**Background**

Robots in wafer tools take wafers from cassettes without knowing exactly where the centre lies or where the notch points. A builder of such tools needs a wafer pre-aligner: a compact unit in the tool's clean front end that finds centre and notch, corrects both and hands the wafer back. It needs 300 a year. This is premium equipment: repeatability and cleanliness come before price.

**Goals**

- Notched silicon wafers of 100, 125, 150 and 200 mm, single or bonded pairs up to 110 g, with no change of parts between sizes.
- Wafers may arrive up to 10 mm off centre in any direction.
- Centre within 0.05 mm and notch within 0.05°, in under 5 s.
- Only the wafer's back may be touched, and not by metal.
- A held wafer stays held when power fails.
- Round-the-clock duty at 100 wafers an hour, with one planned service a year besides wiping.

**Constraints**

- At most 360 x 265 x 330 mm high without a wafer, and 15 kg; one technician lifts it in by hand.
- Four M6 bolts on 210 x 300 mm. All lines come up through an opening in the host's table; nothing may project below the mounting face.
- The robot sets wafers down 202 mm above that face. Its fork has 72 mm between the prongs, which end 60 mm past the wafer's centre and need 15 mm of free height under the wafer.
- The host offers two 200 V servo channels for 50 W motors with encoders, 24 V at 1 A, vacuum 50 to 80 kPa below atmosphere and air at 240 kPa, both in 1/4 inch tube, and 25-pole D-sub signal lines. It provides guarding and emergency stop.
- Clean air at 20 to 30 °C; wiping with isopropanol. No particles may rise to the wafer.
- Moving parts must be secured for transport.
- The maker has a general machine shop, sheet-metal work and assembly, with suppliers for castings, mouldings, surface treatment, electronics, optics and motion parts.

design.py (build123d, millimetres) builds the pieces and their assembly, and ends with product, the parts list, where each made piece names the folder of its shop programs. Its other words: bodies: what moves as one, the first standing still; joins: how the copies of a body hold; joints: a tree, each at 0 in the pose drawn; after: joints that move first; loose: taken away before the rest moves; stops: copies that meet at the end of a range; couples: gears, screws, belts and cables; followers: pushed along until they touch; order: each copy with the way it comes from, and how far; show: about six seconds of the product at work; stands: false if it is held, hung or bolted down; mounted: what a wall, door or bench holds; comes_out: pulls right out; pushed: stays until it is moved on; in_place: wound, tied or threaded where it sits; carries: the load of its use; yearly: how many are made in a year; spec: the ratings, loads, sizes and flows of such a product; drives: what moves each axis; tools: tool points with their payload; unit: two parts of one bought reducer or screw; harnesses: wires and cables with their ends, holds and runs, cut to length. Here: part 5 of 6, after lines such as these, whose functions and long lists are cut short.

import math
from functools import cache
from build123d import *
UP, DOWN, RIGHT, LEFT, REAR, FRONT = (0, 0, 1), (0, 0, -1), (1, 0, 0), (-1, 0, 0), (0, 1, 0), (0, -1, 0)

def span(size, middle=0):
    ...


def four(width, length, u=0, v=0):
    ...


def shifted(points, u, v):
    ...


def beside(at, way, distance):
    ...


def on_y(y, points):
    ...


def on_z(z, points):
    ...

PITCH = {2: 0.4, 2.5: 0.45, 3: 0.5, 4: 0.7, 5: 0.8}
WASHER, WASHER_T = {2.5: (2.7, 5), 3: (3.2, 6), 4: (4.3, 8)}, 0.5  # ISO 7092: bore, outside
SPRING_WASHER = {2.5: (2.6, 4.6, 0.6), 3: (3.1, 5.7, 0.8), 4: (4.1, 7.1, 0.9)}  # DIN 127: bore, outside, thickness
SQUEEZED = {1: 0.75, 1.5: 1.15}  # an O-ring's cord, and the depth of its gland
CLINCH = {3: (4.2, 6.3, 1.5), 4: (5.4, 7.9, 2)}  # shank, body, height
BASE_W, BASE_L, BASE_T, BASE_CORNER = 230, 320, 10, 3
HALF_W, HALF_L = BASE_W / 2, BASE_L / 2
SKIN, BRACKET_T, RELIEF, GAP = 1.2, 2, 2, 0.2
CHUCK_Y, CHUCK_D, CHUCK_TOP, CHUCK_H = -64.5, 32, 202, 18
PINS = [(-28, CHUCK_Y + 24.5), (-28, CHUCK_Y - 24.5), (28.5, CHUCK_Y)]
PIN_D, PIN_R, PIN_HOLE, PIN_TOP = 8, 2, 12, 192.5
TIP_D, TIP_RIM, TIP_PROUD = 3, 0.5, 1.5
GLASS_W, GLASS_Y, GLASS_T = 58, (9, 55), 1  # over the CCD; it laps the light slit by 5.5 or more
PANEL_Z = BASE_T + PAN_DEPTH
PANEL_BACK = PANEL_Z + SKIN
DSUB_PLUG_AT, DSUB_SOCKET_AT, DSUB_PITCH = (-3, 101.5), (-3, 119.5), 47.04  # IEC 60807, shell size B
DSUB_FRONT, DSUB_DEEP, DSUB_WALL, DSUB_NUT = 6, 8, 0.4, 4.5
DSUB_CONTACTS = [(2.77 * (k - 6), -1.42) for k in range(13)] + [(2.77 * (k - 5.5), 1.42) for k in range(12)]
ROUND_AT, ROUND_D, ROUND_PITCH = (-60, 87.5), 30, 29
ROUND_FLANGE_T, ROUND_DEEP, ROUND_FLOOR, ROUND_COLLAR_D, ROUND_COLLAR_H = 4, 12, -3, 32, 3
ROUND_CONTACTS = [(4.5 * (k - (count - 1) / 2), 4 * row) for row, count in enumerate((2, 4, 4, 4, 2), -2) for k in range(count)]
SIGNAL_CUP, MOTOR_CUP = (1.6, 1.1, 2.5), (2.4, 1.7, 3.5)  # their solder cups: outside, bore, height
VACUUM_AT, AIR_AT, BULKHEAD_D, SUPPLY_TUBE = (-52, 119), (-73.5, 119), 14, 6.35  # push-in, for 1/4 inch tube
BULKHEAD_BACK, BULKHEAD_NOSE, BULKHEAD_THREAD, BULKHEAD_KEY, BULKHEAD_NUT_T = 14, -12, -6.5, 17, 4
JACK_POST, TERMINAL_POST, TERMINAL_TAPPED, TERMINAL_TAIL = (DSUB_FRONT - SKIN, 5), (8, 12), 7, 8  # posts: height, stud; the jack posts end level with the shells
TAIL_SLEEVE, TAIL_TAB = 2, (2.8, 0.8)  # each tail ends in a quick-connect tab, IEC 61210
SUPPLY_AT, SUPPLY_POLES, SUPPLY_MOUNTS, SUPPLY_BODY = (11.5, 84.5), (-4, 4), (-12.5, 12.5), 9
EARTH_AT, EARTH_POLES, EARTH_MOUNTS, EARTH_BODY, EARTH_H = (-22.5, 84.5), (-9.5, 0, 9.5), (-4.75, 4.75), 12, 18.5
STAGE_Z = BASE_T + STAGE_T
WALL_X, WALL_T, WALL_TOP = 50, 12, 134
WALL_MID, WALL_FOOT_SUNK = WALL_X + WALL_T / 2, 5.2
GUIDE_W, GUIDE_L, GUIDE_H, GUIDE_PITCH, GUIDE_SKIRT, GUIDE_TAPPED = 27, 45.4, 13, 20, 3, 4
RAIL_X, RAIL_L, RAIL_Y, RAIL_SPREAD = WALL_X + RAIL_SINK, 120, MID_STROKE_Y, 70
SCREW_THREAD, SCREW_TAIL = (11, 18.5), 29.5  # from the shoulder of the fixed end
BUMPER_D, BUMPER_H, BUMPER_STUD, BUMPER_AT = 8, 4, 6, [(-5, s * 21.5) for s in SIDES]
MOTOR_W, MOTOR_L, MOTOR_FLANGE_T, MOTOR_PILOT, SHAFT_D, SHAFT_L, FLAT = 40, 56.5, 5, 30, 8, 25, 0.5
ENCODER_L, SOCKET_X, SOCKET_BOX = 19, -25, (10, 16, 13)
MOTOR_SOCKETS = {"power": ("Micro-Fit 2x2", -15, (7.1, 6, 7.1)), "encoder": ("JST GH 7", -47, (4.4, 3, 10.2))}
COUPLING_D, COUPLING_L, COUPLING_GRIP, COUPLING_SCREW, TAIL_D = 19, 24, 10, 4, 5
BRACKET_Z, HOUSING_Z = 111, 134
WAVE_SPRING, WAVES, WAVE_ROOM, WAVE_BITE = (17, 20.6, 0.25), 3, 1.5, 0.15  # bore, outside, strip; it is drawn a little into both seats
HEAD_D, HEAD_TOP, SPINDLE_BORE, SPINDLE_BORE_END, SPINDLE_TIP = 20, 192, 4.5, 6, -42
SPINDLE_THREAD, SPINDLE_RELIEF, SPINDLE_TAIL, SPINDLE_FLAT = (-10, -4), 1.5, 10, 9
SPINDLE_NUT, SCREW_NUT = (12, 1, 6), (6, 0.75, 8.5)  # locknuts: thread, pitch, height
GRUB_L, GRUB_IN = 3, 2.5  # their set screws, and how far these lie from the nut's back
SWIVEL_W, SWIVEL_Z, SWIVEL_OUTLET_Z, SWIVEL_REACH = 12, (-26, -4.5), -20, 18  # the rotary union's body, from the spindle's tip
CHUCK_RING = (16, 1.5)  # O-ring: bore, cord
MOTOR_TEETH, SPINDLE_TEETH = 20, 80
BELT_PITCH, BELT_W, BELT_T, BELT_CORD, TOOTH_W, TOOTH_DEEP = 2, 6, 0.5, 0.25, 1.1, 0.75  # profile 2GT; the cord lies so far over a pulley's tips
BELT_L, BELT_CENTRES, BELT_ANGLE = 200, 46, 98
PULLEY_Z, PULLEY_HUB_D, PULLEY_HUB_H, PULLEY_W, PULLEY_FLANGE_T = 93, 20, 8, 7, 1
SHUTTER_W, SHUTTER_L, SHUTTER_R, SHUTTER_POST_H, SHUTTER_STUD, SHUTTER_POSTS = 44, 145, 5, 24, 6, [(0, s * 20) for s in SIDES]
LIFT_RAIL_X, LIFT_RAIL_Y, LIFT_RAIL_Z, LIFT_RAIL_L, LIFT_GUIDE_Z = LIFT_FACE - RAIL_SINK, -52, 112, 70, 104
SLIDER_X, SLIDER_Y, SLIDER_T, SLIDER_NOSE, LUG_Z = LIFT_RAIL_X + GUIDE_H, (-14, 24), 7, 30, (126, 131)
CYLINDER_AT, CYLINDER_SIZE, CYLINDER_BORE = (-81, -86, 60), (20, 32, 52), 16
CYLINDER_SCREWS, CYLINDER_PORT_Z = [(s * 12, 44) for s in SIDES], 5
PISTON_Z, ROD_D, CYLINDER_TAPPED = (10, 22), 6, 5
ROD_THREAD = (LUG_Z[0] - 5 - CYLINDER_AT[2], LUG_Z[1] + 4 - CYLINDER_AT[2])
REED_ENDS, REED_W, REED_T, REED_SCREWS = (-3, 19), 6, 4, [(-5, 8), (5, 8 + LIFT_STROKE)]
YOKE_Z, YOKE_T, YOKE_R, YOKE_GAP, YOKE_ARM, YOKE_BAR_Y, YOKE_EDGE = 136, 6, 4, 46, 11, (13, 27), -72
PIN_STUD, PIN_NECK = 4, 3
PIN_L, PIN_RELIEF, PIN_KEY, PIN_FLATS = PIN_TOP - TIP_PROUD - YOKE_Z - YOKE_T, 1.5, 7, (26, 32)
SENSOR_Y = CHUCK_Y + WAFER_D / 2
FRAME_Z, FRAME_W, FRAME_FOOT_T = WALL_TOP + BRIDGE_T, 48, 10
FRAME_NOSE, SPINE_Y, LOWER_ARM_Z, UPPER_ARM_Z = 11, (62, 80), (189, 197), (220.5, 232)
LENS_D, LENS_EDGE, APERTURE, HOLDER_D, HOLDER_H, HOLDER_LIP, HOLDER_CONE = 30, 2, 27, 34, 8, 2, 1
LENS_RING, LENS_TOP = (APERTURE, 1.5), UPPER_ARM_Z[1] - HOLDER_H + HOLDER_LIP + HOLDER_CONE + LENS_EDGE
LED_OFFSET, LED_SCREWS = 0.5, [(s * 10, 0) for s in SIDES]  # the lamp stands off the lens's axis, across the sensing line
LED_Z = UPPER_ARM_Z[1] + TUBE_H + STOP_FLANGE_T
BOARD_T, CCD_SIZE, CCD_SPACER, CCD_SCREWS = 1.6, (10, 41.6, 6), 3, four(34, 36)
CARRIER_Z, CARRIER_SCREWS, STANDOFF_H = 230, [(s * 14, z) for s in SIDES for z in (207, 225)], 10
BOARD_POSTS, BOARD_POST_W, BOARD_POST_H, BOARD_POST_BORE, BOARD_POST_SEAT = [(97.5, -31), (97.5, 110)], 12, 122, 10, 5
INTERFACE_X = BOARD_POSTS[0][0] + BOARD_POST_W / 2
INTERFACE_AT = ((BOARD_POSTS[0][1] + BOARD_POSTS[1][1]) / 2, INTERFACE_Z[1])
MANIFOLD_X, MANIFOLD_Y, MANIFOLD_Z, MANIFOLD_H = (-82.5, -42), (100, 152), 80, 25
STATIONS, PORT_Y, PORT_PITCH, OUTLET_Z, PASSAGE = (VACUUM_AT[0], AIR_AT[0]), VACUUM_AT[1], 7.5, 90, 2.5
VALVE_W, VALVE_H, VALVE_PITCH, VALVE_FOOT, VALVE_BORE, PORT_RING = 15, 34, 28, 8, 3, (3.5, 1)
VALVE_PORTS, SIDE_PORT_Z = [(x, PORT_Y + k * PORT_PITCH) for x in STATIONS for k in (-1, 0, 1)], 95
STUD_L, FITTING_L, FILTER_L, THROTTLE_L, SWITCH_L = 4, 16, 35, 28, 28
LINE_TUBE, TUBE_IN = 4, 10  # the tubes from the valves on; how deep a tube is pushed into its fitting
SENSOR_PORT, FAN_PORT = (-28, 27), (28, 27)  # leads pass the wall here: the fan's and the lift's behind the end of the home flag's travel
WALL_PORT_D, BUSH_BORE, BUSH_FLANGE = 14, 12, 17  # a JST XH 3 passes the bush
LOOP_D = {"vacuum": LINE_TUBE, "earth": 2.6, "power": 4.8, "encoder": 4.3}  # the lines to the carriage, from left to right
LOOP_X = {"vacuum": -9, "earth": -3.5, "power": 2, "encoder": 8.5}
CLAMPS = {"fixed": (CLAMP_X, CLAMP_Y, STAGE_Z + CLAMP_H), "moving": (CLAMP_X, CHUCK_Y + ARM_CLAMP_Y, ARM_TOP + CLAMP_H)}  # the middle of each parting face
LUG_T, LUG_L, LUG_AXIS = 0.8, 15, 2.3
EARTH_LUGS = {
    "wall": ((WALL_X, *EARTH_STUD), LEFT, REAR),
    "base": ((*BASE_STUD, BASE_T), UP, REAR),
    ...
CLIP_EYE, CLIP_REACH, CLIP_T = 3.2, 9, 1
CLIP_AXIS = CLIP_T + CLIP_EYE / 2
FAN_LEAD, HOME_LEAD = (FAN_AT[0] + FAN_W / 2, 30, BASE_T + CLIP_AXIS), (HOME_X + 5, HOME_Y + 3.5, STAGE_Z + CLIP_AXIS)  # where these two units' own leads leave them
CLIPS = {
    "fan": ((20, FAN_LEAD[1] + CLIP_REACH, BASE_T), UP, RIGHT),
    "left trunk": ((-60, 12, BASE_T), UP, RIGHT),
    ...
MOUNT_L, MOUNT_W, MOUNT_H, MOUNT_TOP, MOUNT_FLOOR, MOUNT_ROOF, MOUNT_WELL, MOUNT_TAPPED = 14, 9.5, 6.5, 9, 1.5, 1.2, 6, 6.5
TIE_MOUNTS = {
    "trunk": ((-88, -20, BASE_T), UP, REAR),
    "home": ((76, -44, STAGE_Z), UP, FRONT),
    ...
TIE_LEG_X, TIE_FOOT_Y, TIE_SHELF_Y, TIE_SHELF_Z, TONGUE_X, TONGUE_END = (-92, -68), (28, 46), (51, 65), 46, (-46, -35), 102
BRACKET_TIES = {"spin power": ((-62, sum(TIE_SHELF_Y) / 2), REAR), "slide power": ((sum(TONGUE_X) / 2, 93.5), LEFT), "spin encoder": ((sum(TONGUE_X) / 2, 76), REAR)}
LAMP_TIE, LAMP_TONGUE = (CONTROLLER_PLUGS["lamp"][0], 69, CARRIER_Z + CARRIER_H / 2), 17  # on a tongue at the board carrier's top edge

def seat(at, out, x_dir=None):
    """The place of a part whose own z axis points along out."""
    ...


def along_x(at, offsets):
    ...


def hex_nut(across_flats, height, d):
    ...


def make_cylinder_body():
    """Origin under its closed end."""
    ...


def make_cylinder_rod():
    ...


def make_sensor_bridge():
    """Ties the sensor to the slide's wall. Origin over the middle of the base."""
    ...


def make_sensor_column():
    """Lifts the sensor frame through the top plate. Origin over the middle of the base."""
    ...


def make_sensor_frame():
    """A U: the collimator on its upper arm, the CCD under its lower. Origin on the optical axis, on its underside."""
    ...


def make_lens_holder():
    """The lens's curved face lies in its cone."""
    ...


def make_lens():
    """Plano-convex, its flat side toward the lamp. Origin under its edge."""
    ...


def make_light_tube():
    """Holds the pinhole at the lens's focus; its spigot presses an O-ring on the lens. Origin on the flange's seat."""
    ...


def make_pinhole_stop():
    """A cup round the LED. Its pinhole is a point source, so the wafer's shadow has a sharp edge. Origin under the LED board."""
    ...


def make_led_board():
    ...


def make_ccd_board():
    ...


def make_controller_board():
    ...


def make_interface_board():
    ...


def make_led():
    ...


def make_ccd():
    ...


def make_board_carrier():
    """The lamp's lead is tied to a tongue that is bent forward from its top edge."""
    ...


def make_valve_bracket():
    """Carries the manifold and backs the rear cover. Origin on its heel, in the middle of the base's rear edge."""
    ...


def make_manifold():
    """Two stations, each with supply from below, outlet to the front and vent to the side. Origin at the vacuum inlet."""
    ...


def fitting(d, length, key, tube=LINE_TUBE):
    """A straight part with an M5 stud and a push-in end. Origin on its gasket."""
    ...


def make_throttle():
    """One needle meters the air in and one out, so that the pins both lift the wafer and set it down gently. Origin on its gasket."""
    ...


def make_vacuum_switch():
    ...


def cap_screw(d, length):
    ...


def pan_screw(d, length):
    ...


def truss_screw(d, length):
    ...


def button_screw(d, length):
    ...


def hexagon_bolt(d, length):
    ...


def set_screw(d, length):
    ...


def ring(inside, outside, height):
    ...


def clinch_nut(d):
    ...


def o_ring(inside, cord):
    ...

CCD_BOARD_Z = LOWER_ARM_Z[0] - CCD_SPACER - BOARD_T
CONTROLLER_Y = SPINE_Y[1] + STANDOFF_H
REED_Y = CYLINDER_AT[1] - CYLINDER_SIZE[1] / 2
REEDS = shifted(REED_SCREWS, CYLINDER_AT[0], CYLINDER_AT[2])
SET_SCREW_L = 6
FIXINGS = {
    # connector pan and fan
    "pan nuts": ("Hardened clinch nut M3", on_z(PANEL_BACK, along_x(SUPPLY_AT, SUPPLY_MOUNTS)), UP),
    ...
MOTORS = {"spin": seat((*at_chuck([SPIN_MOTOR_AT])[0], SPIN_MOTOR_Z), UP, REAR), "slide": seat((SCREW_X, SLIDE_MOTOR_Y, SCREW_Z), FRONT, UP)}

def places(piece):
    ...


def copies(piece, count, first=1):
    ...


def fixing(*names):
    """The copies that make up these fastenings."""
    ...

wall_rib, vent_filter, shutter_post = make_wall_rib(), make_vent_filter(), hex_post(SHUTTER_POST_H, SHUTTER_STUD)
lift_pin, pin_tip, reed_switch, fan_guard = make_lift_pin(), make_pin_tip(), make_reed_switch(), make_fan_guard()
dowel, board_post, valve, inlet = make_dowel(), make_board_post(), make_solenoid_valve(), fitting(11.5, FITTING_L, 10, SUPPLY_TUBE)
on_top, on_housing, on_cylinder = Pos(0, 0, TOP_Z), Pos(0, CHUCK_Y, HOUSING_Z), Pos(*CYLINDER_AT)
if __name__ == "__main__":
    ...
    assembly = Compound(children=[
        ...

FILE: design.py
        *[Pos(*at, YOKE_Z + YOKE_T) * lift_pin for at in PINS],  # Lift pin
        *[Pos(*at, PIN_TOP - TIP_PROUD) * pin_tip for at in PINS],  # Pin tip
        on_cylinder * make_cylinder_body(),  # Cylinder body-1
        on_cylinder * make_cylinder_rod(),  # Cylinder rod-1
        *[seat((*CYLINDER_AT[:2], z), out) * hex_nut(8, 2.5, 5) for z, out in zip(LUG_Z, (DOWN, UP))],  # Rod nut
        *[seat(at, FRONT, UP) * reed_switch for at in on_y(REED_Y, REEDS)],  # Reed switch
        on_cylinder * seat((0, CYLINDER_SIZE[1] / 2, CYLINDER_PORT_Z), REAR, DOWN) * make_throttle(),  # Throttle-1

        Pos(0, 0, WALL_TOP) * make_sensor_bridge(),  # Sensor bridge-1
        Pos(0, 0, FRAME_Z) * make_sensor_column(),  # Sensor column-1
        Pos(0, SENSOR_Y, LOWER_ARM_Z[0]) * make_sensor_frame(),  # Sensor frame-1
        Pos(0, SENSOR_Y, UPPER_ARM_Z[1] - HOLDER_H) * make_lens_holder(),  # Lens holder-1
        Pos(0, SENSOR_Y, LENS_TOP - LENS_EDGE) * make_lens(),  # Lens-1
        Pos(0, SENSOR_Y, LENS_TOP + SQUEEZED[LENS_RING[1]] / 2) * o_ring(*LENS_RING),  # Lens O-ring-1
        Pos(0, SENSOR_Y, UPPER_ARM_Z[1]) * make_light_tube(),  # Light tube-1
        Pos(LED_OFFSET, SENSOR_Y, LED_Z) * make_pinhole_stop(),  # Pinhole stop-1
        Pos(0, SENSOR_Y, LED_Z) * make_led_board(),  # LED board-1
        seat((LED_OFFSET, SENSOR_Y, LED_Z), DOWN, RIGHT) * make_led(),  # LED-1
        Pos(0, SENSOR_Y, CCD_BOARD_Z) * make_ccd_board(),  # CCD board-1
        Pos(0, SENSOR_Y, CCD_BOARD_Z + BOARD_T) * make_ccd(),  # CCD-1
        seat((0, SPINE_Y[1], CARRIER_Z), REAR, LEFT) * make_board_carrier(),  # Board carrier-1
        seat((0, CONTROLLER_Y, CARRIER_Z), REAR, LEFT) * make_controller_board(),  # Controller board-1
        *[Pos(*at, STAGE_Z) * board_post for at in BOARD_POSTS],  # Board post
        seat((INTERFACE_X + BOARD_T, *INTERFACE_AT), LEFT, FRONT) * make_interface_board(),  # Interface board-1

        Pos(0, HALF_L, BASE_T) * make_valve_bracket(),  # Valve bracket-1
        Pos(*VACUUM_AT, MANIFOLD_Z) * make_manifold(),  # Manifold-1
        Pos(*VACUUM_AT, MANIFOLD_Z + MANIFOLD_H) * valve,  # Vacuum valve-1
        Pos(*AIR_AT, MANIFOLD_Z + MANIFOLD_H) * valve,  # Air valve-1
        *[Pos(*at, MANIFOLD_Z + MANIFOLD_H - SQUEEZED[PORT_RING[1]] / 2) * o_ring(*PORT_RING) for at in VALVE_PORTS],  # Port O-ring
        *[seat((x, PORT_Y + PORT_PITCH, SIDE_PORT_Z), out) * vent_filter for x, out in zip(MANIFOLD_X, (LEFT, RIGHT))],  # Vent filter
        *[seat((x, PORT_Y, MANIFOLD_Z), DOWN) * inlet for x in STATIONS],  # Inlet fitting
        seat((STATIONS[0], MANIFOLD_Y[0], OUTLET_Z), FRONT) * fitting(14, FILTER_L, 10),  # Vacuum filter-1
        seat((STATIONS[1], MANIFOLD_Y[0], OUTLET_Z), FRONT) * fitting(9, FITTING_L, 8),  # Outlet fitting-1
        seat((MANIFOLD_X[1], PORT_Y - PORT_PITCH, SIDE_PORT_Z), RIGHT) * make_vacuum_switch(),  # Vacuum switch-1

        *[place * cap_screw(2.5, 6) for place in places("Cap screw M2.5x6")],  # Cap screw M2.5x6
        *[place * cap_screw(2.5, 8) for place in places("Cap screw M2.5x8")],  # Cap screw M2.5x8
        *[place * cap_screw(2.5, 10) for place in places("Cap screw M2.5x10")],  # Cap screw M2.5x10
        *[place * cap_screw(2.5, 12) for place in places("Cap screw M2.5x12")],  # Cap screw M2.5x12
        *[place * cap_screw(3, 6) for place in places("Cap screw M3x6")],  # Cap screw M3x6
        *[place * cap_screw(3, 8) for place in places("Cap screw M3x8")],  # Cap screw M3x8
        *[place * cap_screw(3, 10) for place in places("Cap screw M3x10")],  # Cap screw M3x10
        *[place * cap_screw(3, 18) for place in places("Cap screw M3x18")],  # Cap screw M3x18
        *[place * cap_screw(3, 25) for place in places("Cap screw M3x25")],  # Cap screw M3x25
        *[place * cap_screw(3, 30) for place in places("Cap screw M3x30")],  # Cap screw M3x30
        *[place * cap_screw(4, 6) for place in places("Cap screw M4x6")],  # Cap screw M4x6
        *[place * cap_screw(4, 8) for place in places("Cap screw M4x8")],  # Cap screw M4x8
        *[place * cap_screw(4, 10) for place in places("Cap screw M4x10")],  # Cap screw M4x10
        *[place * cap_screw(4, 12) for place in places("Cap screw M4x12")],  # Cap screw M4x12
        *[place * cap_screw(4, 16) for place in places("Cap screw M4x16")],  # Cap screw M4x16
        *[place * cap_screw(4, 20) for place in places("Cap screw M4x20")],  # Cap screw M4x20
        *[place * cap_screw(4, 30) for place in places("Cap screw M4x30")],  # Cap screw M4x30
        *[place * cap_screw(5, 16) for place in places("Cap screw M5x16")],  # Cap screw M5x16
        *[place * cap_screw(5, 20) for place in places("Cap screw M5x20")],  # Cap screw M5x20
        *[place * button_screw(3, 6) for place in places("Button screw M3x6")],  # Button screw M3x6
        *[place * button_screw(3, 16) for place in places("Button screw M3x16")],  # Button screw M3x16
        *[place * hexagon_bolt(3, 6) for place in places("Hexagon bolt M3x6")],  # Hexagon bolt M3x6
        *[place * pan_screw(2.5, 12) for place in places("Chuck screw")],  # Chuck screw
        *[place * pan_screw(3, 6) for place in places("Pan screw M3x6")],  # Pan screw M3x6
        *[place * pan_screw(3, 12) for place in places("Pan screw M3x12")],  # Pan screw M3x12
        *[place * truss_screw(3, 6) for place in places("Truss screw M3x6")],  # Truss screw M3x6
        *[place * truss_screw(4, 6) for place in places("Truss screw M4x6")],  # Truss screw M4x6
        *[place * truss_screw(4, 8) for place in places("Truss screw M4x8")],  # Truss screw M4x8
        *[place * truss_screw(4, 12) for place in places("Truss screw M4x12")],  # Truss screw M4x12
        *[place * set_screw(3, GRUB_L) for place in places("Locking screw")],  # Locking screw
        *[place * set_screw(3, SET_SCREW_L) for place in places("Set screw M3x6")],  # Set screw M3x6
        *[place * ring(*WASHER[2.5], WASHER_T) for place in places("Washer M2.5")],  # Washer M2.5
        *[place * ring(*WASHER[3], WASHER_T) for place in places("Washer M3")],  # Washer M3
        *[place * ring(*WASHER[4], WASHER_T) for place in places("Washer M4")],  # Washer M4
        *[place * ring(*SPRING_WASHER[2.5]) for place in places("Spring washer M2.5")],  # Spring washer M2.5
        *[place * ring(*SPRING_WASHER[3]) for place in places("Spring washer M3")],  # Spring washer M3
        *[place * ring(*SPRING_WASHER[4]) for place in places("Spring washer M4")],  # Spring washer M4
        *[place * ring(4.3, 8, LUG_T) for place in places("Toothed washer")],  # Toothed washer
        *[place * dowel for place in places("Dowel")],  # Dowel
        *[place * shutter_post for place in places("Shutter post")],  # Shutter post
        *[place * ring(2.7, 5, CCD_SPACER) for place in places("Spacer")],  # Spacer
        *[place * ring(3, CLINCH[3][0], STANDOFF_H) for place in places("Standoff")],  # Standoff
        *[place * clinch_nut(3) for place in places("Clinch nut M3")],  # Clinch nut M3
        *[place * clinch_nut(4) for place in places("Clinch nut M4")],  # Clinch nut M4
        *[place * clinch_nut(3) for place in places("Hardened clinch nut M3")],  # Hardened clinch nut M3
    ])


# ================================================================ product
NICKEL, ANODISED, BLACK, ZINC, STAINLESS = "satin nickel", "#c3c3bb anodised", "black anodised", "zinc steel", "stainless steel"
SHEET, STRONG_SHEET, ALLOY = "steel DC01", "structural steel S355", "aluminium 6061-T6"
SERVO = "AC servo motor 50 W 200 V, 40 flange, with absolute encoder"
ROTARY_UNION = "rotary union M5 with ball bearing, push-in elbow for 4 tube, to -100 kPa, 500 rpm"
BALL_SCREW = "ball screw 8 x 2 with preloaded flanged nut and wipers, ends machined"
FIXED_BEARING = "angular contact ball bearing 719/6, 6 x 15 x 5, matched face to face with preload"
SLIDE_GUIDE, LIFT_GUIDE = (f"miniature linear guide size 12 with wipers, rail {length} long" for length in (RAIL_L, LIFT_RAIL_L))
CYLINDER = "air cylinder 16 x 15, single acting, spring return, magnetic piston"
VALVE = "3-port solenoid valve 24 V 1 W, direct acting, manifold type, -100 to 700 kPa"
FAN = "fan 40 x 10 with brushless motor, 24 V 1.5 W"
UNION = "push-in bulkhead union for 1/4 inch tube"
PLUG, SOCKET = (f"D-sub {kind} connector, 25 poles, rear mounted" for kind in ("plug", "socket"))
RECEPTACLE = "round flanged receptacle, 16 pins, 250 V"
EARTH_BLOCK = "feed-through terminal block, 3 poles, commoned, with clear cover"


def thread(male, d, start, end, pitch=None):
    return {"male": male, "d": d, "pitch": pitch or PITCH[d], "from": list(start), "to": list(end)}


def axial(male, d, z0, z1, pitch=None):
    return [thread(male, d, (0, 0, z0), (0, 0, z1), pitch)]


def tapped(d, points, z0, z1):
    return [thread(False, d, (x, y, z0), (x, y, z1)) for x, y in points]


def made(material, finish, *names, **more):
    return {name: {"folder": name.lower().replace(" ", "_"), "material": material, "finish": finish, **more} for name in names}


def bought(what, material, finish, grams, threads=None, **more):
    return {"bought": what, "material": material, "finish": finish, "grams": grams, **({"threads": threads} if threads else {}), **more}


def put(way, travel, *names, **more):
    return {"put": list(names), "from": list(way), "travel": travel, **more}


def fasten(name, travel=35):
    return put(FIXINGS[name][2], travel, *fixing(name))


def with_washers(name):
    return f"{name} washers", f"{name} spring washers", name


def group(name, first, *steps):
    return {"group": name, "steps": [{"put": [first]}, *steps]}


def copy_for(piece, table, name):
    return f"{piece}-{list(table).index(name) + 1}"


def fit_clips(*names):
    return [step for name in names for step in (put(CLIPS[name][1], 20, copy_for("Cable clip", CLIPS, name)), fasten(f"{name} clip"))]


def fit_mounts(*names):
    return [step for name in names for step in (put(TIE_MOUNTS[name][1], 20, copy_for("Tie mount", TIE_MOUNTS, name)), fasten(f"{name} mount"))]


def fit_lug(name):
    return [fasten(f"{name} earth washer"), put(EARTH_LUGS[name][1], 20, copy_for("Earth lug", EARTH_LUGS, name)), fasten(f"{name} earth stud")]


M5_STUD = axial(True, 5, 0, -STUD_L)
GUIDE_THREADS = tapped(3, four(GUIDE_PITCH, GUIDE_PITCH), GUIDE_H, GUIDE_H - GUIDE_TAPPED)
DSUB_THREADS = tapped(3, [(x, 0) for x in span(DSUB_PITCH)], 0, DSUB_NUT)
STANDARD = {"Cap screw": "ISO4762", "Button screw": "ISO7380", "Hexagon bolt": "ISO4017", "Pan screw": "ISO7045", "Set screw": "ISO4026", "Clinch nut": "CLINCH"}
LOCK_SCREWS = dict(zip(("right lock screw", "left lock screw"), fixing("lock")))
LOOSENED, UNSCREWED = ({name: 360 * turns for name in LOCK_SCREWS} for turns in (6, 300))
TAKEN_OFF = {"lock": 200, "tape": 130}  # these free the slide; the lock in turn comes off after its screws
UNPACKED = {**UNSCREWED, **TAKEN_OFF}

# ================================================================ wiring
# Supplies. The servo amplifiers, the stop button and the interlocks are the host's; its stop cuts 1CN and PS.
#   1CN, round receptacle: two amplifiers, 200 V, 0.6 A each, three phases and an earth core to the motor's case -> spin motor (through the loop) and slide motor
#   2CN, D-sub socket: 5 V, 0.3 A -> spin encoder (through the loop) and slide encoder
#   PS, supply terminal: 24 V, 1 A -> fuse on the interface board -> two valves, fan, home sensor, reed switches, vacuum switch, controller board
#   3CN, D-sub plug <-> interface board: serial line, trigger, and through optocouplers two valve commands and four sensor signals
#   controller board: 5 V, 0.2 A -> LED board and CCD board
#   earth terminal -> studs on the top plate (tower, deck, handles), the base (pan, posts, covers) and the stage wall (slide motor, stage base); from the stage base
#     a flexible lead through the loop -> the motor shelf (spin motor, carriage, spindle). The studs' seats, the wall's foot and its seat, and the seats from the shelf
#     to the spindle's bearings are masked in anodising
#   vacuum, to -80 kPa: bulkhead -> vacuum valve -> switch, filter -> loop -> rotary union -> spindle -> chuck
#   air, to 240 kPa: bulkhead -> air valve -> throttle -> lift cylinder
MOTOR_AMPS, ENCODER_AMPS, SUPPLY_AMPS, CONTROLLER_AMPS, VALVE_AMPS, FAN_AMPS, SIGNAL_AMPS = 0.6, 0.15, 1, 0.2, 0.04, 0.06, 0.02
LOOP_L = 194  # between the two clamps' middles: a U that rolls with the slide
POWER_JACKET, ENCODER_JACKET = {"spin": 15, "slide": 13}, 30  # so far past its tie a cable's jacket ends
POWER_TAIL, ENCODER_TAIL = 14, 36  # its cores, from there to the cups
INLINE_AT = (-88, -50, 18)  # the plug pair at which the top plate, with the lift, parts from the base
POWER_CORES = {"U": ("red", MOTOR_AMPS), "V": ("white", MOTOR_AMPS), "W": ("black", MOTOR_AMPS), "PE": ("green-yellow", 0)}
# three twisted pairs, and the case: in the loop that is the screen's drain wire
ENCODER_CORES = {"5V": ("red", ENCODER_AMPS), "0V": ("black", ENCODER_AMPS), "DATA+": ("blue", SIGNAL_AMPS), "DATA-": ("white", SIGNAL_AMPS),
                 "BAT+": ("orange", SIGNAL_AMPS), "BAT-": ("brown", SIGNAL_AMPS), "SCREEN": ("grey", 0)}
# the pins of 1CN and 2CN, in the order of those cores
POWER_PINS, ENCODER_PINS = {"spin": (1, 2, 3, 4), "slide": (15, 16, 11, 12)}, {"spin": (13, 25, 12, 24, 11, 23, 10), "slide": (1, 14, 2, 15, 3, 16, 4)}
# the pins of 3CN, in the order of J2; 2 to 7 are those of an EIA-232 terminal, with READY on RTS and TRIGGER on CTS
SIGNALS = {"COMMON": (9, "brown"), "HOME_OUT": (12, "orange"), "DOWN_OUT": (13, "yellow"), "UP_OUT": (24, "green"), "HELD_OUT": (25, "violet"), "AIR_IN": (10, "pink"),
           "VACUUM_IN": (11, "grey"), "GND": (7, "black"), "LINE_TXD": (2, "white"), "LINE_RXD": (3, "blue"), "LINE_READY": (4, "white-blue"), "LINE_TRIGGER": (5, "red")}
# Each panel connector's solder cups, from pin 1 on. A socket's pins count the other way from a plug's.
CUPS = {
    "Motor connector-1": on_z(PANEL_BACK + ROUND_DEEP + MOTOR_CUP[2], shifted(ROUND_CONTACTS, *ROUND_AT)),
    "Encoder insert-1": on_z(PANEL_BACK + DSUB_DEEP + SIGNAL_CUP[2], shifted([(-x, y) for x, y in DSUB_CONTACTS], *DSUB_SOCKET_AT)),
    "Signal insert-1": on_z(PANEL_BACK + DSUB_DEEP + SIGNAL_CUP[2], shifted(DSUB_CONTACTS, *DSUB_PLUG_AT)),
}
# Steps of the order: the pan gets all its leads on the bench, each soldered joint under a shrink sleeve;
# the lines to the carriage are plugged when they lie in the open clamps.
ON_BENCH, CLAMPS_OPEN, CLAMPS_SHUT = "Terminal cover-1", "Cable clamp-3", "Cable clamp-4"


def middle_of(points):
    return [sum(axis) / len(axis) for axis in zip(*points)]


def end_on(copy, by, at, out, **more):
    return {"on": copy, "by": by, "at": at, "out": out, **more}


def header(board, ref, **more):
    return {"board": f"{board} board-1", "ref": ref, **more}


def motor_socket(motor, socket, after):
    plug, z, _ = MOTOR_SOCKETS[socket]
    flange = Plane(MOTORS[motor])
    mouth = flange.from_local_coords((SOCKET_X, SOCKET_BOX[1] / 2, z))
    return end_on(copy_for("Motor case", MOTORS, motor), plug, tuple(mouth), LEFT, row=tuple(flange.z_dir), after=after)


def cups(connector, pins):
    points = {str(pin): CUPS[connector][pin - 1] for pin in pins}
    return end_on(connector, "solder", middle_of(points.values()), UP, row=RIGHT, pins=points)


def tails(terminal, at, *poles):
    """Insulated, locking receptacles, one on each tab."""
    points = on_z(PANEL_Z + (TAIL_SLEEVE + TERMINAL_TAIL) / 2, along_x(at, poles))
    return end_on(terminal, "spade 2.8", middle_of(points), UP, row=RIGHT, pins={str(k): point for k, point in enumerate(points, 1)})


def stud(name):
    at, out, along = EARTH_LUGS[name]
    barrel = beside(beside(at, out, LUG_T + LUG_AXIS), along, LUG_L)
    return end_on(fixing(f"{name} earth stud")[0], "ring M4", barrel, along, drawn=copy_for("Earth lug", EARTH_LUGS, name))


def inline(out, mates):
    return {"by": "JST SM 4", "at": INLINE_AT, "out": out, "row": RIGHT, "mates": mates, "after": "@top with lift"}


def push_in(copy, mouth, out, **more):
    return end_on(copy, "fitting", beside(mouth, out, -TUBE_IN), out, **more)


def clipped(name):
    at, out, along = CLIPS[name]
    eye = Plane(origin=at, x_dir=along, z_dir=out).from_local_coords((0, -CLIP_REACH, CLIP_AXIS))
    return {"by": copy_for("Cable clip", CLIPS, name), "at": tuple(eye), "along": along}


def tied(name, d, **more):
    """A tie round a bundle of d, on its saddle."""
    at, out, along = TIE_MOUNTS[name]
    return {"tie": copy_for("Tie mount", TIE_MOUNTS, name), "at": beside(at, out, MOUNT_H + d / 2), "along": along, **more}


def on_bracket(name, z, after):
    at, along = BRACKET_TIES[name]
    return {"tie": "Tie bracket-1", "at": (*at, z), "along": along, "after": after}


def clamped(line):
    lower_halves = copies("Cable clamp", 2 * len(CLAMPS))[::2]
    return {name: {"by": half, "at": beside(at, RIGHT, LOOP_X[line]), "along": FRONT, "after": CLAMPS_SHUT} for (name, at), half in zip(CLAMPS.items(), lower_halves)}


def loop(line):
    """From the carriage's clamp round the front to the fixed one."""
    x, y, z = middle_of(CLAMPS.values())
    return "moving", LOOP_L, (x + LOOP_X[line], y - 70, z), "fixed"


def harness(name, after, ends, holds, *runs, **contents):
    return {"name": name, "after": after, "ends": ends, "holds": holds, "runs": list(runs), **contents}


def covered(cover, *via):
    return {"via": list(via), "cover": cover}


def twisted(*via):
    return covered("twisted", *via)


def leads(start, finish, *wires, size="AWG26", first=(1, 1)):
    """Wires from pin to pin in turn, each as (net, colour), or (net, colour, amps) if it is no signal; first: the pins at which the two ends begin."""
    return [[net, f"{start}.{first[0] + k}", f"{finish}.{first[1] + k}", f"{size} {colour}", *(amps or [SIGNAL_AMPS])] for k, (net, colour, *amps) in enumerate(wires)]


def cores_of(motor, cores, pins):
    """Each core as net, pin at the motor, pin at the panel, colour, amps."""
    return [(net if net == "PE" else f"{motor.upper()}_{net}", k, pin, *cores[net]) for k, (net, pin) in enumerate(zip(cores, pins[motor]), 1)]


def motor_cable(name, plug, connector, cable, size, cores, holds, way, jacket, tail):
    """A cable from a motor's plug to its tie. The jacket ends a little further on, and the cores go on to the cups."""
    tie = holds["tie"]
    ends = {"motor": plug, "jacket": {"by": "strip", "at": beside(tie["at"], tie["along"], jacket), "along": tie["along"]}, "panel": cups(connector, [core[2] for core in cores])}
    return harness(name, ON_BENCH, ends, holds, ["motor", *way, "tie", jacket, "jacket"], tail,
                   cables=[{**cable, "from": "motor", "to": "jacket", "cores": [[net, str(k), str(k), colour, amps] for net, k, _, colour, amps in cores]}],
                   wires=[[net, f"jacket.{k}", f"panel.{pin}", f"{size} {colour}", amps] for net, k, pin, colour, amps in cores])


def power_cable(motor, after, holds, *way):
    tie = on_bracket(f"{motor} power", TIE_SHELF_Z + LOOP_D["power"] / 2, after)
    return motor_cable(f"{motor.capitalize()} motor", motor_socket(motor, "power", after), "Motor connector-1", {"kind": "4x0.25 robot cable 300 V", "d": LOOP_D["power"]}, "0.25 mm2",
                       cores_of(motor, POWER_CORES, POWER_PINS), {**holds, "tie": tie}, way, POWER_JACKET[motor], ["jacket", POWER_TAIL, "panel"])


def earth_lead(name, after, lug, source, holds, *way):
    return harness(f"{name.capitalize()} earth", after, {"stud": lug, "source": source}, holds, ["stud", *way, "source"], wires=[["PE", "source.1", "stud.1", "1 mm2 green-yellow flex"]])


def from_earth_terminal(name, pole, holds, *way):
    lug = stud(name)
    return earth_lead(name, ON_BENCH, {**lug, "after": lug["on"]}, tails("Earth terminal-1", EARTH_AT, EARTH_POLES[pole]), holds, *way)


def tube(name, after, d, inside, load, source, holds, *way):
    """Its lengths count from the floors of the two sockets."""
    return harness(name, after, {"load": load, "source": source}, holds, ["load", *way, "source"], cables=[{"kind": f"PU hose {d}x{inside}", "d": d, "from": "source", "to": "load"}])


HARNESSES = [
    # through the loop to the carriage
    power_cable("spin", CLAMPS_OPEN, clamped("power"), 79, (-44, -44, 93), *loop("power"), 113),
    motor_cable("Spin encoder", motor_socket("spin", "encoder", CLAMPS_OPEN), "Encoder insert-1", {"kind": "7x0.08 screened twisted-pair robot cable", "d": LOOP_D["encoder"]}, "0.08 mm2",
                cores_of("spin", ENCODER_CORES, ENCODER_PINS),
                {**clamped("encoder"), "tie": on_bracket("spin encoder", TIE_SHELF_Z - BRACKET_T - LOOP_D["encoder"] / 2, CLAMPS_OPEN)},  # under the bracket, the motor cables over it
                (120, (-42, -36, 75), *loop("encoder"), 126), ENCODER_JACKET, twisted("jacket", ENCODER_TAIL, "panel")),
    earth_lead("carriage", CLAMPS_OPEN, stud("shelf"), stud("stage"), clamped("earth"), 57, (-49, -51, 100), *loop("earth"), 25.5),
    tube("Chuck tube", CLAMPS_OPEN, LINE_TUBE, 2.5, push_in("Rotary union body-1", (-SWIVEL_REACH, CHUCK_Y, HOUSING_Z + SPINDLE_TIP + SWIVEL_OUTLET_Z), LEFT),
         push_in("Vacuum filter-1", (STATIONS[0], MANIFOLD_Y[0] - FILTER_L, OUTLET_Z), FRONT), clamped("vacuum"), 117, (-50, -58, 74), (-56, -44, 95), *loop("vacuum"), 147),

    # from the connector pan
    power_cable("slide", "@slide", {}, 65),
    harness("Slide encoder", ON_BENCH, {"motor": motor_socket("slide", "encoder", "@slide"), "panel": cups("Encoder insert-1", ENCODER_PINS["slide"])}, {},
            twisted("motor", 42, "panel"),
            wires=[[net, f"motor.{k}", f"panel.{pin}", f"AWG28 {colour}", amps] for net, k, pin, colour, amps in cores_of("slide", ENCODER_CORES, ENCODER_PINS)]),
    harness("Signals", ON_BENCH, {"panel": cups("Signal insert-1", [pin for pin, _ in SIGNALS.values()]), "J2": header("Interface", "J2")}, {"tie": tied("signals", d=4.6, after="@slide")},
            covered("grey braid", "panel", 62, (14, 105, 42), "tie", 105, (78, 122, 35), (68, 115, 60), "J2"),
            wires=[[net, f"panel.{pin}", f"J2.{k}", f"AWG26 {colour}", SIGNAL_AMPS] for k, (net, (pin, colour)) in enumerate(SIGNALS.items(), 1)]),
    harness("Supply", ON_BENCH, {"terminal": tails("Supply terminal-1", SUPPLY_AT, *SUPPLY_POLES), "J1": header("Interface", "J1")}, {"tie": tied("supply", d=3.1, after="@slide")},
            twisted("terminal", 52, "tie", 90, (75, 75, 28), (72, 72, 48), "J1"),
            wires=leads("terminal", "J1", ("INLET", "red", SUPPLY_AMPS), ("GND", "black", SUPPLY_AMPS), size="AWG22")),
    from_earth_terminal("top", 0, {"tie": tied("earth", d=LOOP_D["earth"], after="@bridge")}, 43, "tie", 115),
    from_earth_terminal("base", 1, {}, 82, (-45, 58, 24), (-30, 66, 36), (-24, 76, 48)),
    from_earth_terminal("wall", 2, {}, 80, (35, 78, 32), (10, 74, 40), (-5, 78, 49)),

    # along the floor and through the wall
    harness("Home sensor", copy_for("Cable clip", CLIPS, "home"),
            {"sensor": end_on("Home sensor-1", "lead", HOME_LEAD, REAR), "J6": header("Interface", "J6")}, {"clip": clipped("home"), "tie": tied("home", d=CLIP_EYE)},
            ["sensor", 14, "clip", 64, (WALL_MID, *SENSOR_PORT), "tie", 100, (74, -62, 42), (74, -35, 57), "J6"],
            cables=[{"kind": "3x0.14 cable", "d": CLIP_EYE, "from": "sensor", "to": "J6",
                     "cores": [[net, str(k), str(k), colour, SIGNAL_AMPS] for k, (net, colour) in enumerate((("GND", "blue"), ("HOME", "black"), ("+24V", "brown")), 1)]}]),
    harness("Fan", copy_for("Cable clip", CLIPS, "fan"),
            {"fan": end_on("Fan frame-1", "lead", FAN_LEAD, RIGHT), "J10": header("Interface", "J10")}, {"clip": clipped("fan"), "tie": tied("fan", d=3.4)},
            covered("sleeve", "fan", 30, "clip", 72, (WALL_MID, 30, 25), "tie"), twisted("tie", 78, (72, -15, 30), (70, -22, 42), "J10"),
            wires=leads("fan", "J10", ("+24V", "red", FAN_AMPS), ("GND", "black", FAN_AMPS), size="AWG24")),
    harness("Lift trunk", copy_for("Cable clip", CLIPS, "right trunk"),
            {"lift": inline(REAR, "Reed switches.trunk"), "J7": header("Interface", "J7", keyed="yellow wire, marker sleeve J7"), "J8": header("Interface", "J8", keyed="green wire, marker sleeve J8")},
            {"tie": tied("trunk", d=CLIP_EYE), **{side: clipped(f"{side} trunk") for side in ("left", "middle", "right")}, "wall": tied("wall", d=CLIP_EYE)},
            ["lift", 19, "tie"], covered("grey braid", "tie", 42, "left", 61, "middle", 32, "right", 85, (WALL_MID, 26, 28), "wall"),
            twisted("wall", 90, (70, -5, 95), (72, -20, 80), "J7"), twisted("wall", 95, (72, 5, 105), (76, -12, 98), "J8"),
            wires=leads("lift", "J7", ("DOWN", "yellow"), ("GND", "black")) + leads("lift", "J8", ("UP", "green"), ("GND", "black"), first=(3, 1))),
    harness("Reed switches", fixing("reeds mount")[0],
            {**{name: end_on(switch, "lead", (x, REED_Y - REED_T / 2, z + REED_ENDS[0]), DOWN) for name, switch, (x, z) in zip(("down", "up"), copies("Reed switch", 2), REEDS)},
             "trunk": inline(FRONT, "Lift trunk.lift")}, {"tie": tied("reeds", d=2.4)},
            twisted("down", 36, "tie"), twisted("up", 56, "tie"), twisted("tie", 55, "trunk"),
            wires=leads("down", "trunk", ("DOWN", "brown"), ("GND", "blue")) + leads("up", "trunk", ("UP", "brown"), ("GND", "blue"), first=(1, 3))),

    # under the bridge
    harness("Manifold", "@bridge",
            {**{name: end_on(f"{name.capitalize()} valve-1", "JST PA 2", (x, PORT_Y, MANIFOLD_Z + MANIFOLD_H + VALVE_H), UP, row=REAR, keyed=f"marker sleeve {name.upper()}")
                for name, x in zip(("vacuum", "air"), STATIONS)},
             "switch": end_on("Vacuum switch-1", "lead", (MANIFOLD_X[1] + SWITCH_L, PORT_Y - PORT_PITCH, SIDE_PORT_Z), RIGHT), "J9": header("Interface", "J9"),
             "J4": header("Interface", "J4", keyed="blue wire, marker sleeve J4"), "J5": header("Interface", "J5", keyed="white wire, marker sleeve J5")},
            {"first": tied("valves", d=2.4), "second": tied("manifold", d=2.9)},
            twisted("vacuum", 70, (-40, 108, 147), "first"), twisted("air", 90, (-60, 104, 147), "first"), twisted("first", 47, "second"), twisted("switch", 73, (14, 108, 112), "second"),
            twisted("second", 100, (66, 110, 126), (74, 126, 130), "J5"), twisted("second", 100, (66, 110, 121), (74, 126, 120), "J4"), twisted("second", 105, (72, 70, 114), (72, 70, 92), "J9"),
            wires=leads("air", "J4", ("+24V", "red", VALVE_AMPS), ("AIR_COIL", "blue", VALVE_AMPS)) + leads("vacuum", "J5", ("+24V", "red", VALVE_AMPS), ("VACUUM_COIL", "white", VALVE_AMPS))
            + leads("switch", "J9", ("HELD", "brown"), ("GND", "blue"))),

    # into the tower
    harness("Controller link", "@bridge", {"J3": header("Interface", "J3"), "J1": header("Controller", "J1", after="Controller board-1")}, {"tie": tied("link", d=2.9)},
            twisted("J3", 130, (74, 112, 106), (55, 138, 111), "tie", 65, (30, 114, 180), "J1"),
            wires=leads("J3", "J1", ("+5V", "red", CONTROLLER_AMPS), ("GND", "black", CONTROLLER_AMPS), ("TXD", "white"), ("RXD", "blue"), ("READY", "yellow"), ("TRIGGER", "green"))),
    # the clock and the video signal are each twisted with a ground wire of their own
    harness("CCD", "@column", {"ccd": header("CCD", "J1"), "J2": header("Controller", "J2", after="Controller board-1")}, {"tie": tied("CCD", d=2.9)},
            twisted("ccd", 46, "tie", 65, (-31, 108, 176), "J2"),
            wires=leads("J2", "ccd", ("+5VA>+5V", "red"), ("GND", "black"), ("CCD_CLOCK>CLOCK", "orange"), ("CCD_GATE>GATE", "violet"), ("GND", "black"), ("VIDEO", "white"))),
    harness("Lamp", "Controller board-1", {"lamp": header("LED", "J1"), "J3": header("Controller", "J3")}, {"tie": {"tie": "Board carrier-1", "at": beside(LAMP_TIE, UP, 1), "along": REAR}},
            twisted("lamp", 45, "tie", 55, (30, 104, 282), "J3"),
            wires=leads("J3", "lamp", ("+5V", "red"), ("LAMP>GND", "black"))),

    # the two short tubes stand in the bulkheads, and the manifold is pushed down on to them
    *[tube(f"{name} supply tube", "@valve bracket", SUPPLY_TUBE, 4.2, push_in(f"Inlet fitting-{k}", (x, PORT_Y, MANIFOLD_Z - FITTING_L), DOWN, after="@manifold"),
           push_in(f"Bulkhead union-{k}", (x, PORT_Y, PANEL_BACK + BULKHEAD_BACK), UP), {}, MANIFOLD_Z - FITTING_L - PANEL_BACK - BULKHEAD_BACK + 2 * TUBE_IN)
      for k, (name, x) in enumerate(zip(("Vacuum", "Air"), STATIONS), 1)],
    tube("Lift tube", "@top with lift", LINE_TUBE, 2.5, push_in("Throttle-1", beside(beside(CYLINDER_AT, UP, CYLINDER_PORT_Z), REAR, CYLINDER_SIZE[1] / 2 + THROTTLE_L), REAR),
         push_in("Outlet fitting-1", (STATIONS[1], MANIFOLD_Y[0] - FITTING_L, OUTLET_Z), FRONT), {}, 150),
]

product = {
    "name": "Wafer pre-aligner",
    "yearly": 300,
    "pieces": {
        **made(ALLOY, ANODISED, "Base plate", "Top plate", "Corner post", "Stage base", "Stage wall", "Carriage", "Screw block", "Motor plate", "Spindle bracket",
               "Spindle housing", "Lift bracket", "Lift slider", "Sensor bridge", "Sensor column", "Wall rib", "Board post", "Cover block", "Manifold"),
        **made(ALLOY, ANODISED, "Pin yoke", threads=tapped(PIN_STUD, PINS, YOKE_T, 0)),
        **made(ALLOY, BLACK, "Sensor frame", "Light tube", "Pinhole stop"),
        **made(SHEET, NICKEL, "Front cover", "Rear cover", "Left cover", "Right cover", "Left cover rail", "Right cover rail",
               "Deck front wall", "Deck rear wall", "Deck lid", "Tower shell", "Tower side", "Tower lid", "Tower back",
               "Valve bracket", "Cable arm", "Board carrier"),
        **made(STRONG_SHEET, NICKEL, "Bearing retainer"),
        **made(SHEET, NICKEL, "Motor shelf"),  # softer than its clinch nuts
        **made(STRONG_SHEET, ZINC, "Handle"),
        **made("mild steel S235", ZINC, "Lock bracket", "Lock keeper"),
        **made("aluminium 5052-H32", BLACK, "Throat liner"),
        **made("stainless steel 304", STAINLESS, "Connector pan", "Home flag", "Coupling hood", "Slot shutter", "Lock link"),
        **made("stainless steel 304", STAINLESS, "Spindle", threads=axial(True, SPINDLE_NUT[0], *SPINDLE_THREAD, SPINDLE_NUT[1])),
        **made("stainless steel 303", STAINLESS, "Spindle sleeve"),
        **made("stainless steel 304", STAINLESS, "Lift pin", threads=axial(True, PIN_STUD, -PIN_RELIEF, -YOKE_T)),
        **made("stainless steel 303", STAINLESS, "Spindle locknut", threads=axial(False, SPINDLE_NUT[0], 0, SPINDLE_NUT[2], SPINDLE_NUT[1])),
        **made("stainless steel 303", STAINLESS, "Screw locknut", threads=axial(False, SCREW_NUT[0], 0, SCREW_NUT[2], SCREW_NUT[1])),
        **made("PEEK ESD", "black plastic", "Chuck"),
        **made("PEEK", "#e4ddcb plastic", "Pin tip"),
        **made("PTFE", "white plastic", "Lens holder"),
        **made("acetal (POM)", "white plastic", "Cable clamp"),
        **made("acetal (POM)", "grey plastic", "Shutter leaf"),  # an antistatic grade
        **made("FR4", "green plastic", "LED board", "CCD board", "Controller board", "Interface board"),
        **made(SHEET, NICKEL, "Tie bracket"),

        "Motor case": bought(SERVO, "aluminium", "black paint", 240),
        "Motor shaft": bought(SERVO, "steel", "steel", 60),
        "Ball screw": bought(BALL_SCREW, "steel", "steel", 65, axial(True, SCREW_NUT[0], *SCREW_THREAD, SCREW_NUT[1])),
        "Ball nut": bought(BALL_SCREW, "steel", "steel", 55),
        "Slide rail": bought(SLIDE_GUIDE, STAINLESS, STAINLESS, 78),
        "Slide block": bought(SLIDE_GUIDE, STAINLESS, STAINLESS, 54, GUIDE_THREADS),
        "Lift rail": bought(LIFT_GUIDE, STAINLESS, STAINLESS, 46),
        "Lift block": bought(LIFT_GUIDE, STAINLESS, STAINLESS, 54, GUIDE_THREADS),
        "Slide coupling": bought(f"slit coupling {COUPLING_D} x {COUPLING_L}, bores {SHAFT_D} and {TAIL_D}", "aluminium", "aluminium", 15,
                                 [thread(False, 3, (-COUPLING_D / 2, 0, z), (-d / 2, 0, z)) for z, d in ((COUPLING_SCREW, SHAFT_D), (COUPLING_L - COUPLING_SCREW, TAIL_D))]),
        **{name: bought(f"timing pulley 2GT, {teeth} teeth, for a belt of {BELT_W}, bore {d} H7", "aluminium", "aluminium", grams,
                        [thread(False, 3, (-PULLEY_HUB_D / 2, 0, PULLEY_HUB_H / 2), (-d / 2, 0, PULLEY_HUB_H / 2))])
           for name, teeth, d, grams in (("Motor pulley", MOTOR_TEETH, SHAFT_D, 7), ("Spindle pulley", SPINDLE_TEETH, SPINDLE_TAIL, 40))},
        "Spin belt": bought(f"timing belt 2GT, {BELT_L} long, {BELT_W} wide, urethane with aramid cord", "rubber PU", "black rubber", 1.5),
        "Fixed bearing inner": bought(FIXED_BEARING, "steel", "steel", 1.5),
        "Fixed bearing outer": bought(FIXED_BEARING, "steel", "steel", 2.5),
        "Screw bearing inner": {"bought": "BEARING 696"},
        "Screw bearing outer": {"bought": "BEARING 696"},
        "Circlip": bought("circlip DIN 471 6 x 0.7", "spring steel", "blackened steel", 0.15, flexible=True),
        "Spindle bearing inner": {"bought": "BEARING 6801"},  # with conductive cleanroom grease, which leads the chuck's charge to earth
        "Spindle bearing outer": {"bought": "BEARING 6801"},
        "Wave spring": bought("bearing preload wave spring {} x {} x {}, 2.7 free, 25 N at {}".format(*WAVE_SPRING, WAVE_ROOM), "stainless spring steel 301", STAINLESS, 0.2, flexible=True),
        "Rotary union stem": bought(ROTARY_UNION, STAINLESS, STAINLESS, 5, axial(True, 5, 0, STUD_L)),
        "Rotary union body": bought(ROTARY_UNION, "aluminium", "aluminium", 9),
        **{name: {"bought": "ORING {}x{}".format(*size), "material": "rubber FKM"} for name, size in (("O-ring", CHUCK_RING), ("Lens O-ring", LENS_RING), ("Port O-ring", PORT_RING))},
        "Vent filter": bought("sintered vent filter and silencer M5", STAINLESS, STAINLESS, 2, M5_STUD),
        "Cable bush": bought(f"snap-in cable bush for a {WALL_PORT_D} hole in a {WALL_T} wall", "PA6", "black plastic", 0.8),
        "Cable clip": bought(f"P-clip for {CLIP_EYE} cable", "PA6", "white plastic", 0.3),
        "Tie mount": bought("screw-on saddle for cable ties, M3", "PA6", "white plastic", 0.5),
        "Earth lug": bought("crimp ring terminal M4 for 1.5 mm2", "copper", "nickel", 1),
        "Toothed washer": bought("toothed lock washer DIN 6798 M4", STAINLESS, STAINLESS, 0.2),
        **{f"Washer M{d}": bought(f"small plain washer ISO 7092 M{d}", STAINLESS, STAINLESS, grams) for d, grams in zip(WASHER, (0.05, 0.08, 0.14))},
        **{f"Spring washer M{d}": bought(f"split lock washer DIN 127 M{d}", STAINLESS, STAINLESS, grams) for d, grams in zip(SPRING_WASHER, (0.05, 0.11, 0.18))},
        "Shutter post": bought(f"hexagon post M3 x {SHUTTER_POST_H}, stud {SHUTTER_STUD}", "brass", "nickel", 3,
                               axial(True, 3, 0, -SHUTTER_STUD) + axial(False, 3, SHUTTER_POST_H, SHUTTER_POST_H - 8)),
        "Bumper": bought("urethane bumper 8 x 4, 90 Shore A, with M3 stud", "rubber PU", "#c9a15a plastic", 1, axial(True, 3, 0, -BUMPER_STUD)),
        "Home sensor": bought("slotted photosensor 24 V 15 mA, slot 5", "PBT-GF30", "black plastic", 4),
        "Cylinder body": bought(CYLINDER, "aluminium", "aluminium", 70, [
            thread(False, 5, (0, CYLINDER_SIZE[1] / 2, CYLINDER_PORT_Z), (0, CYLINDER_SIZE[1] / 2 - CYLINDER_TAPPED, CYLINDER_PORT_Z)),
            *[thread(False, 2.5, (x, -CYLINDER_SIZE[1] / 2, z), (x, CYLINDER_TAPPED - CYLINDER_SIZE[1] / 2, z)) for x, z in REED_SCREWS]]),
        "Cylinder rod": bought(CYLINDER, STAINLESS, STAINLESS, 18, axial(True, 5, *ROD_THREAD)),
        "Rod nut": {"bought": "ISO4035 M5"},
        "Reed switch": bought("reed switch for cylinders 24 V 40 mA", "PBT-GF30", "black plastic", 3),
        "Throttle": bought("dual speed controller M5, push-in for 4 tube", "brass", "nickel", 12, M5_STUD),
        "Vacuum valve": bought(f"{VALVE}, normally open", "PBT-GF30", "light grey plastic", 30),  # without power the chuck keeps the wafer
        "Air valve": bought(f"{VALVE}, normally closed", "PBT-GF30", "light grey plastic", 30),  # and the pins sink
        "Inlet fitting": bought("push-in fitting M5 for 1/4 inch tube", "brass", "nickel", 6, M5_STUD),
        "Outlet fitting": bought("push-in fitting M5 for 4 tube", "brass", "nickel", 4, M5_STUD),
        "Vacuum filter": bought("in-line vacuum filter 5 um, M5, push-in for 4 tube", "PC", "white plastic", 8, M5_STUD),
        "Vacuum switch": bought("vacuum switch 0 to -101 kPa, M5, 24 V 20 mA", "PBT-GF30", "dark grey plastic", 10, M5_STUD),
        "Bulkhead union": bought(UNION, "brass", "nickel", 22, axial(True, BULKHEAD_D, 0, BULKHEAD_THREAD, 1)),

        "Release button": bought(UNION, "acetal (POM)", "#e8600f plastic", 0.4),
        "Bulkhead nut": bought("thin nut M14 x 1", "brass", "nickel", 4, axial(False, BULKHEAD_D, 0, BULKHEAD_NUT_T, 1)),
        "Signal connector": bought(PLUG, "steel", ZINC, 7, DSUB_THREADS),
        "Signal insert": bought(PLUG, "PBT-GF30", "black plastic", 4),
        "Signal contact": bought(PLUG, "brass", "gold", 0.06),
        "Encoder connector": bought(SOCKET, "steel", "nickel", 7, DSUB_THREADS),
        "Encoder insert": bought(SOCKET, "PBT-GF30", "black plastic", 7),
        "Motor connector": bought(RECEPTACLE, "PA6-GF30", "black plastic", 16, tapped(3, four(ROUND_PITCH, ROUND_PITCH), 0, ROUND_FLANGE_T)),
        "Motor contact": bought(RECEPTACLE, "brass", "gold", 0.2),
        "Jack post": bought("D-sub jack post M3", "brass", "nickel", 1, axial(True, 3, 0, -JACK_POST[1])),
        "Terminal post": bought("hexagon post M3 x 8, stud 12", "brass", "nickel", 1.5, axial(True, 3, 0, -TERMINAL_POST[1])),
        "Supply terminal": bought("feed-through terminal block, 2 poles", "PBT-GF30", "black plastic", 10,
                                  tapped(3, along_x((0, 0), SUPPLY_POLES), -SUPPLY_BODY, TERMINAL_TAPPED - SUPPLY_BODY)),
        "Earth terminal": bought(EARTH_BLOCK, "PBT-GF30", "black plastic", 14,
                                 tapped(3, along_x((0, 0), EARTH_POLES), -EARTH_BODY, TERMINAL_TAPPED - EARTH_BODY) + tapped(3, along_x((0, 0), EARTH_MOUNTS), 0, -6)),
        "Terminal cover": bought(EARTH_BLOCK, "PC", "clear", 0.5),
        "Fan frame": bought(FAN, "PBT-GF30", "black plastic", 12),
        "Fan rotor": bought(FAN, "PBT-GF30", "black plastic", 7),
        "Fan guard": bought("wire finger guard 40", "steel", "chrome", 4),
        "Lens": bought("plano-convex lens 30, focal length 50, 6.8 thick", "glass", "clear", 8),
        "Window": bought(f"band-pass filter 660 nm, 40 nm wide, on red glass {GLASS_W} x {GLASS_Y[1] - GLASS_Y[0]} x {GLASS_T}", "glass", "#400a10 clear glass", 7),
        # diffused, so that the pinhole lights the whole lens evenly; at 16 mA the CCD gets 59 mW/m2 from it, and under 1 from a room of 100 cd/m2
        "LED": bought("red LED 5 mm, 660 nm, diffused, 1000 mcd at 20 mA", "epoxy", "red plastic", 0.3),
        "CCD": bought("CCD line sensor, 2048 pixels of 14 um, 5 V 10 mA", "ceramic", "dark grey plastic", 4.5),
        "Spacer": bought("spacer 2.7 x 5 x 3", "brass", "nickel", 0.4),
        "Standoff": {"bought": "STANDOFF M3x10"},
        "Hardened clinch nut M3": {"bought": "CLINCH M3", "material": "stainless steel 17-4PH, hardened", "finish": STAINLESS},  # the grade for stainless sheet
        "Dowel": {"bought": "ISO2338 4x12"},
        "Tape": bought("cleanroom masking tape, blue, 0.1 thick", "LDPE", "#0868d0 clear plastic", 1),
        "Chuck screw": {"bought": "ISO7045 M2.5x12", "finish": STAINLESS},
        "Locking screw": bought(f"set screw M3x{GRUB_L} with brass tip", STAINLESS, STAINLESS, 0.13, axial(True, 3, 0, -GRUB_L)),  # it spares the thread that it bears on
        **{f"Truss screw M{d}x{length}": bought(f"truss head screw JIS B 1111 M{d}x{length}", STAINLESS, STAINLESS, grams, axial(True, d, 0, -length))
           for d, length, grams in ((3, 6, 0.6), (4, 6, 1.2), (4, 8, 1.4), (4, 12, 1.7))},
        **{piece: {"bought": piece.replace(kind, norm), "finish": STAINLESS} for piece, _, _ in FIXINGS.values() for kind, norm in STANDARD.items() if piece.startswith(kind)},
    },
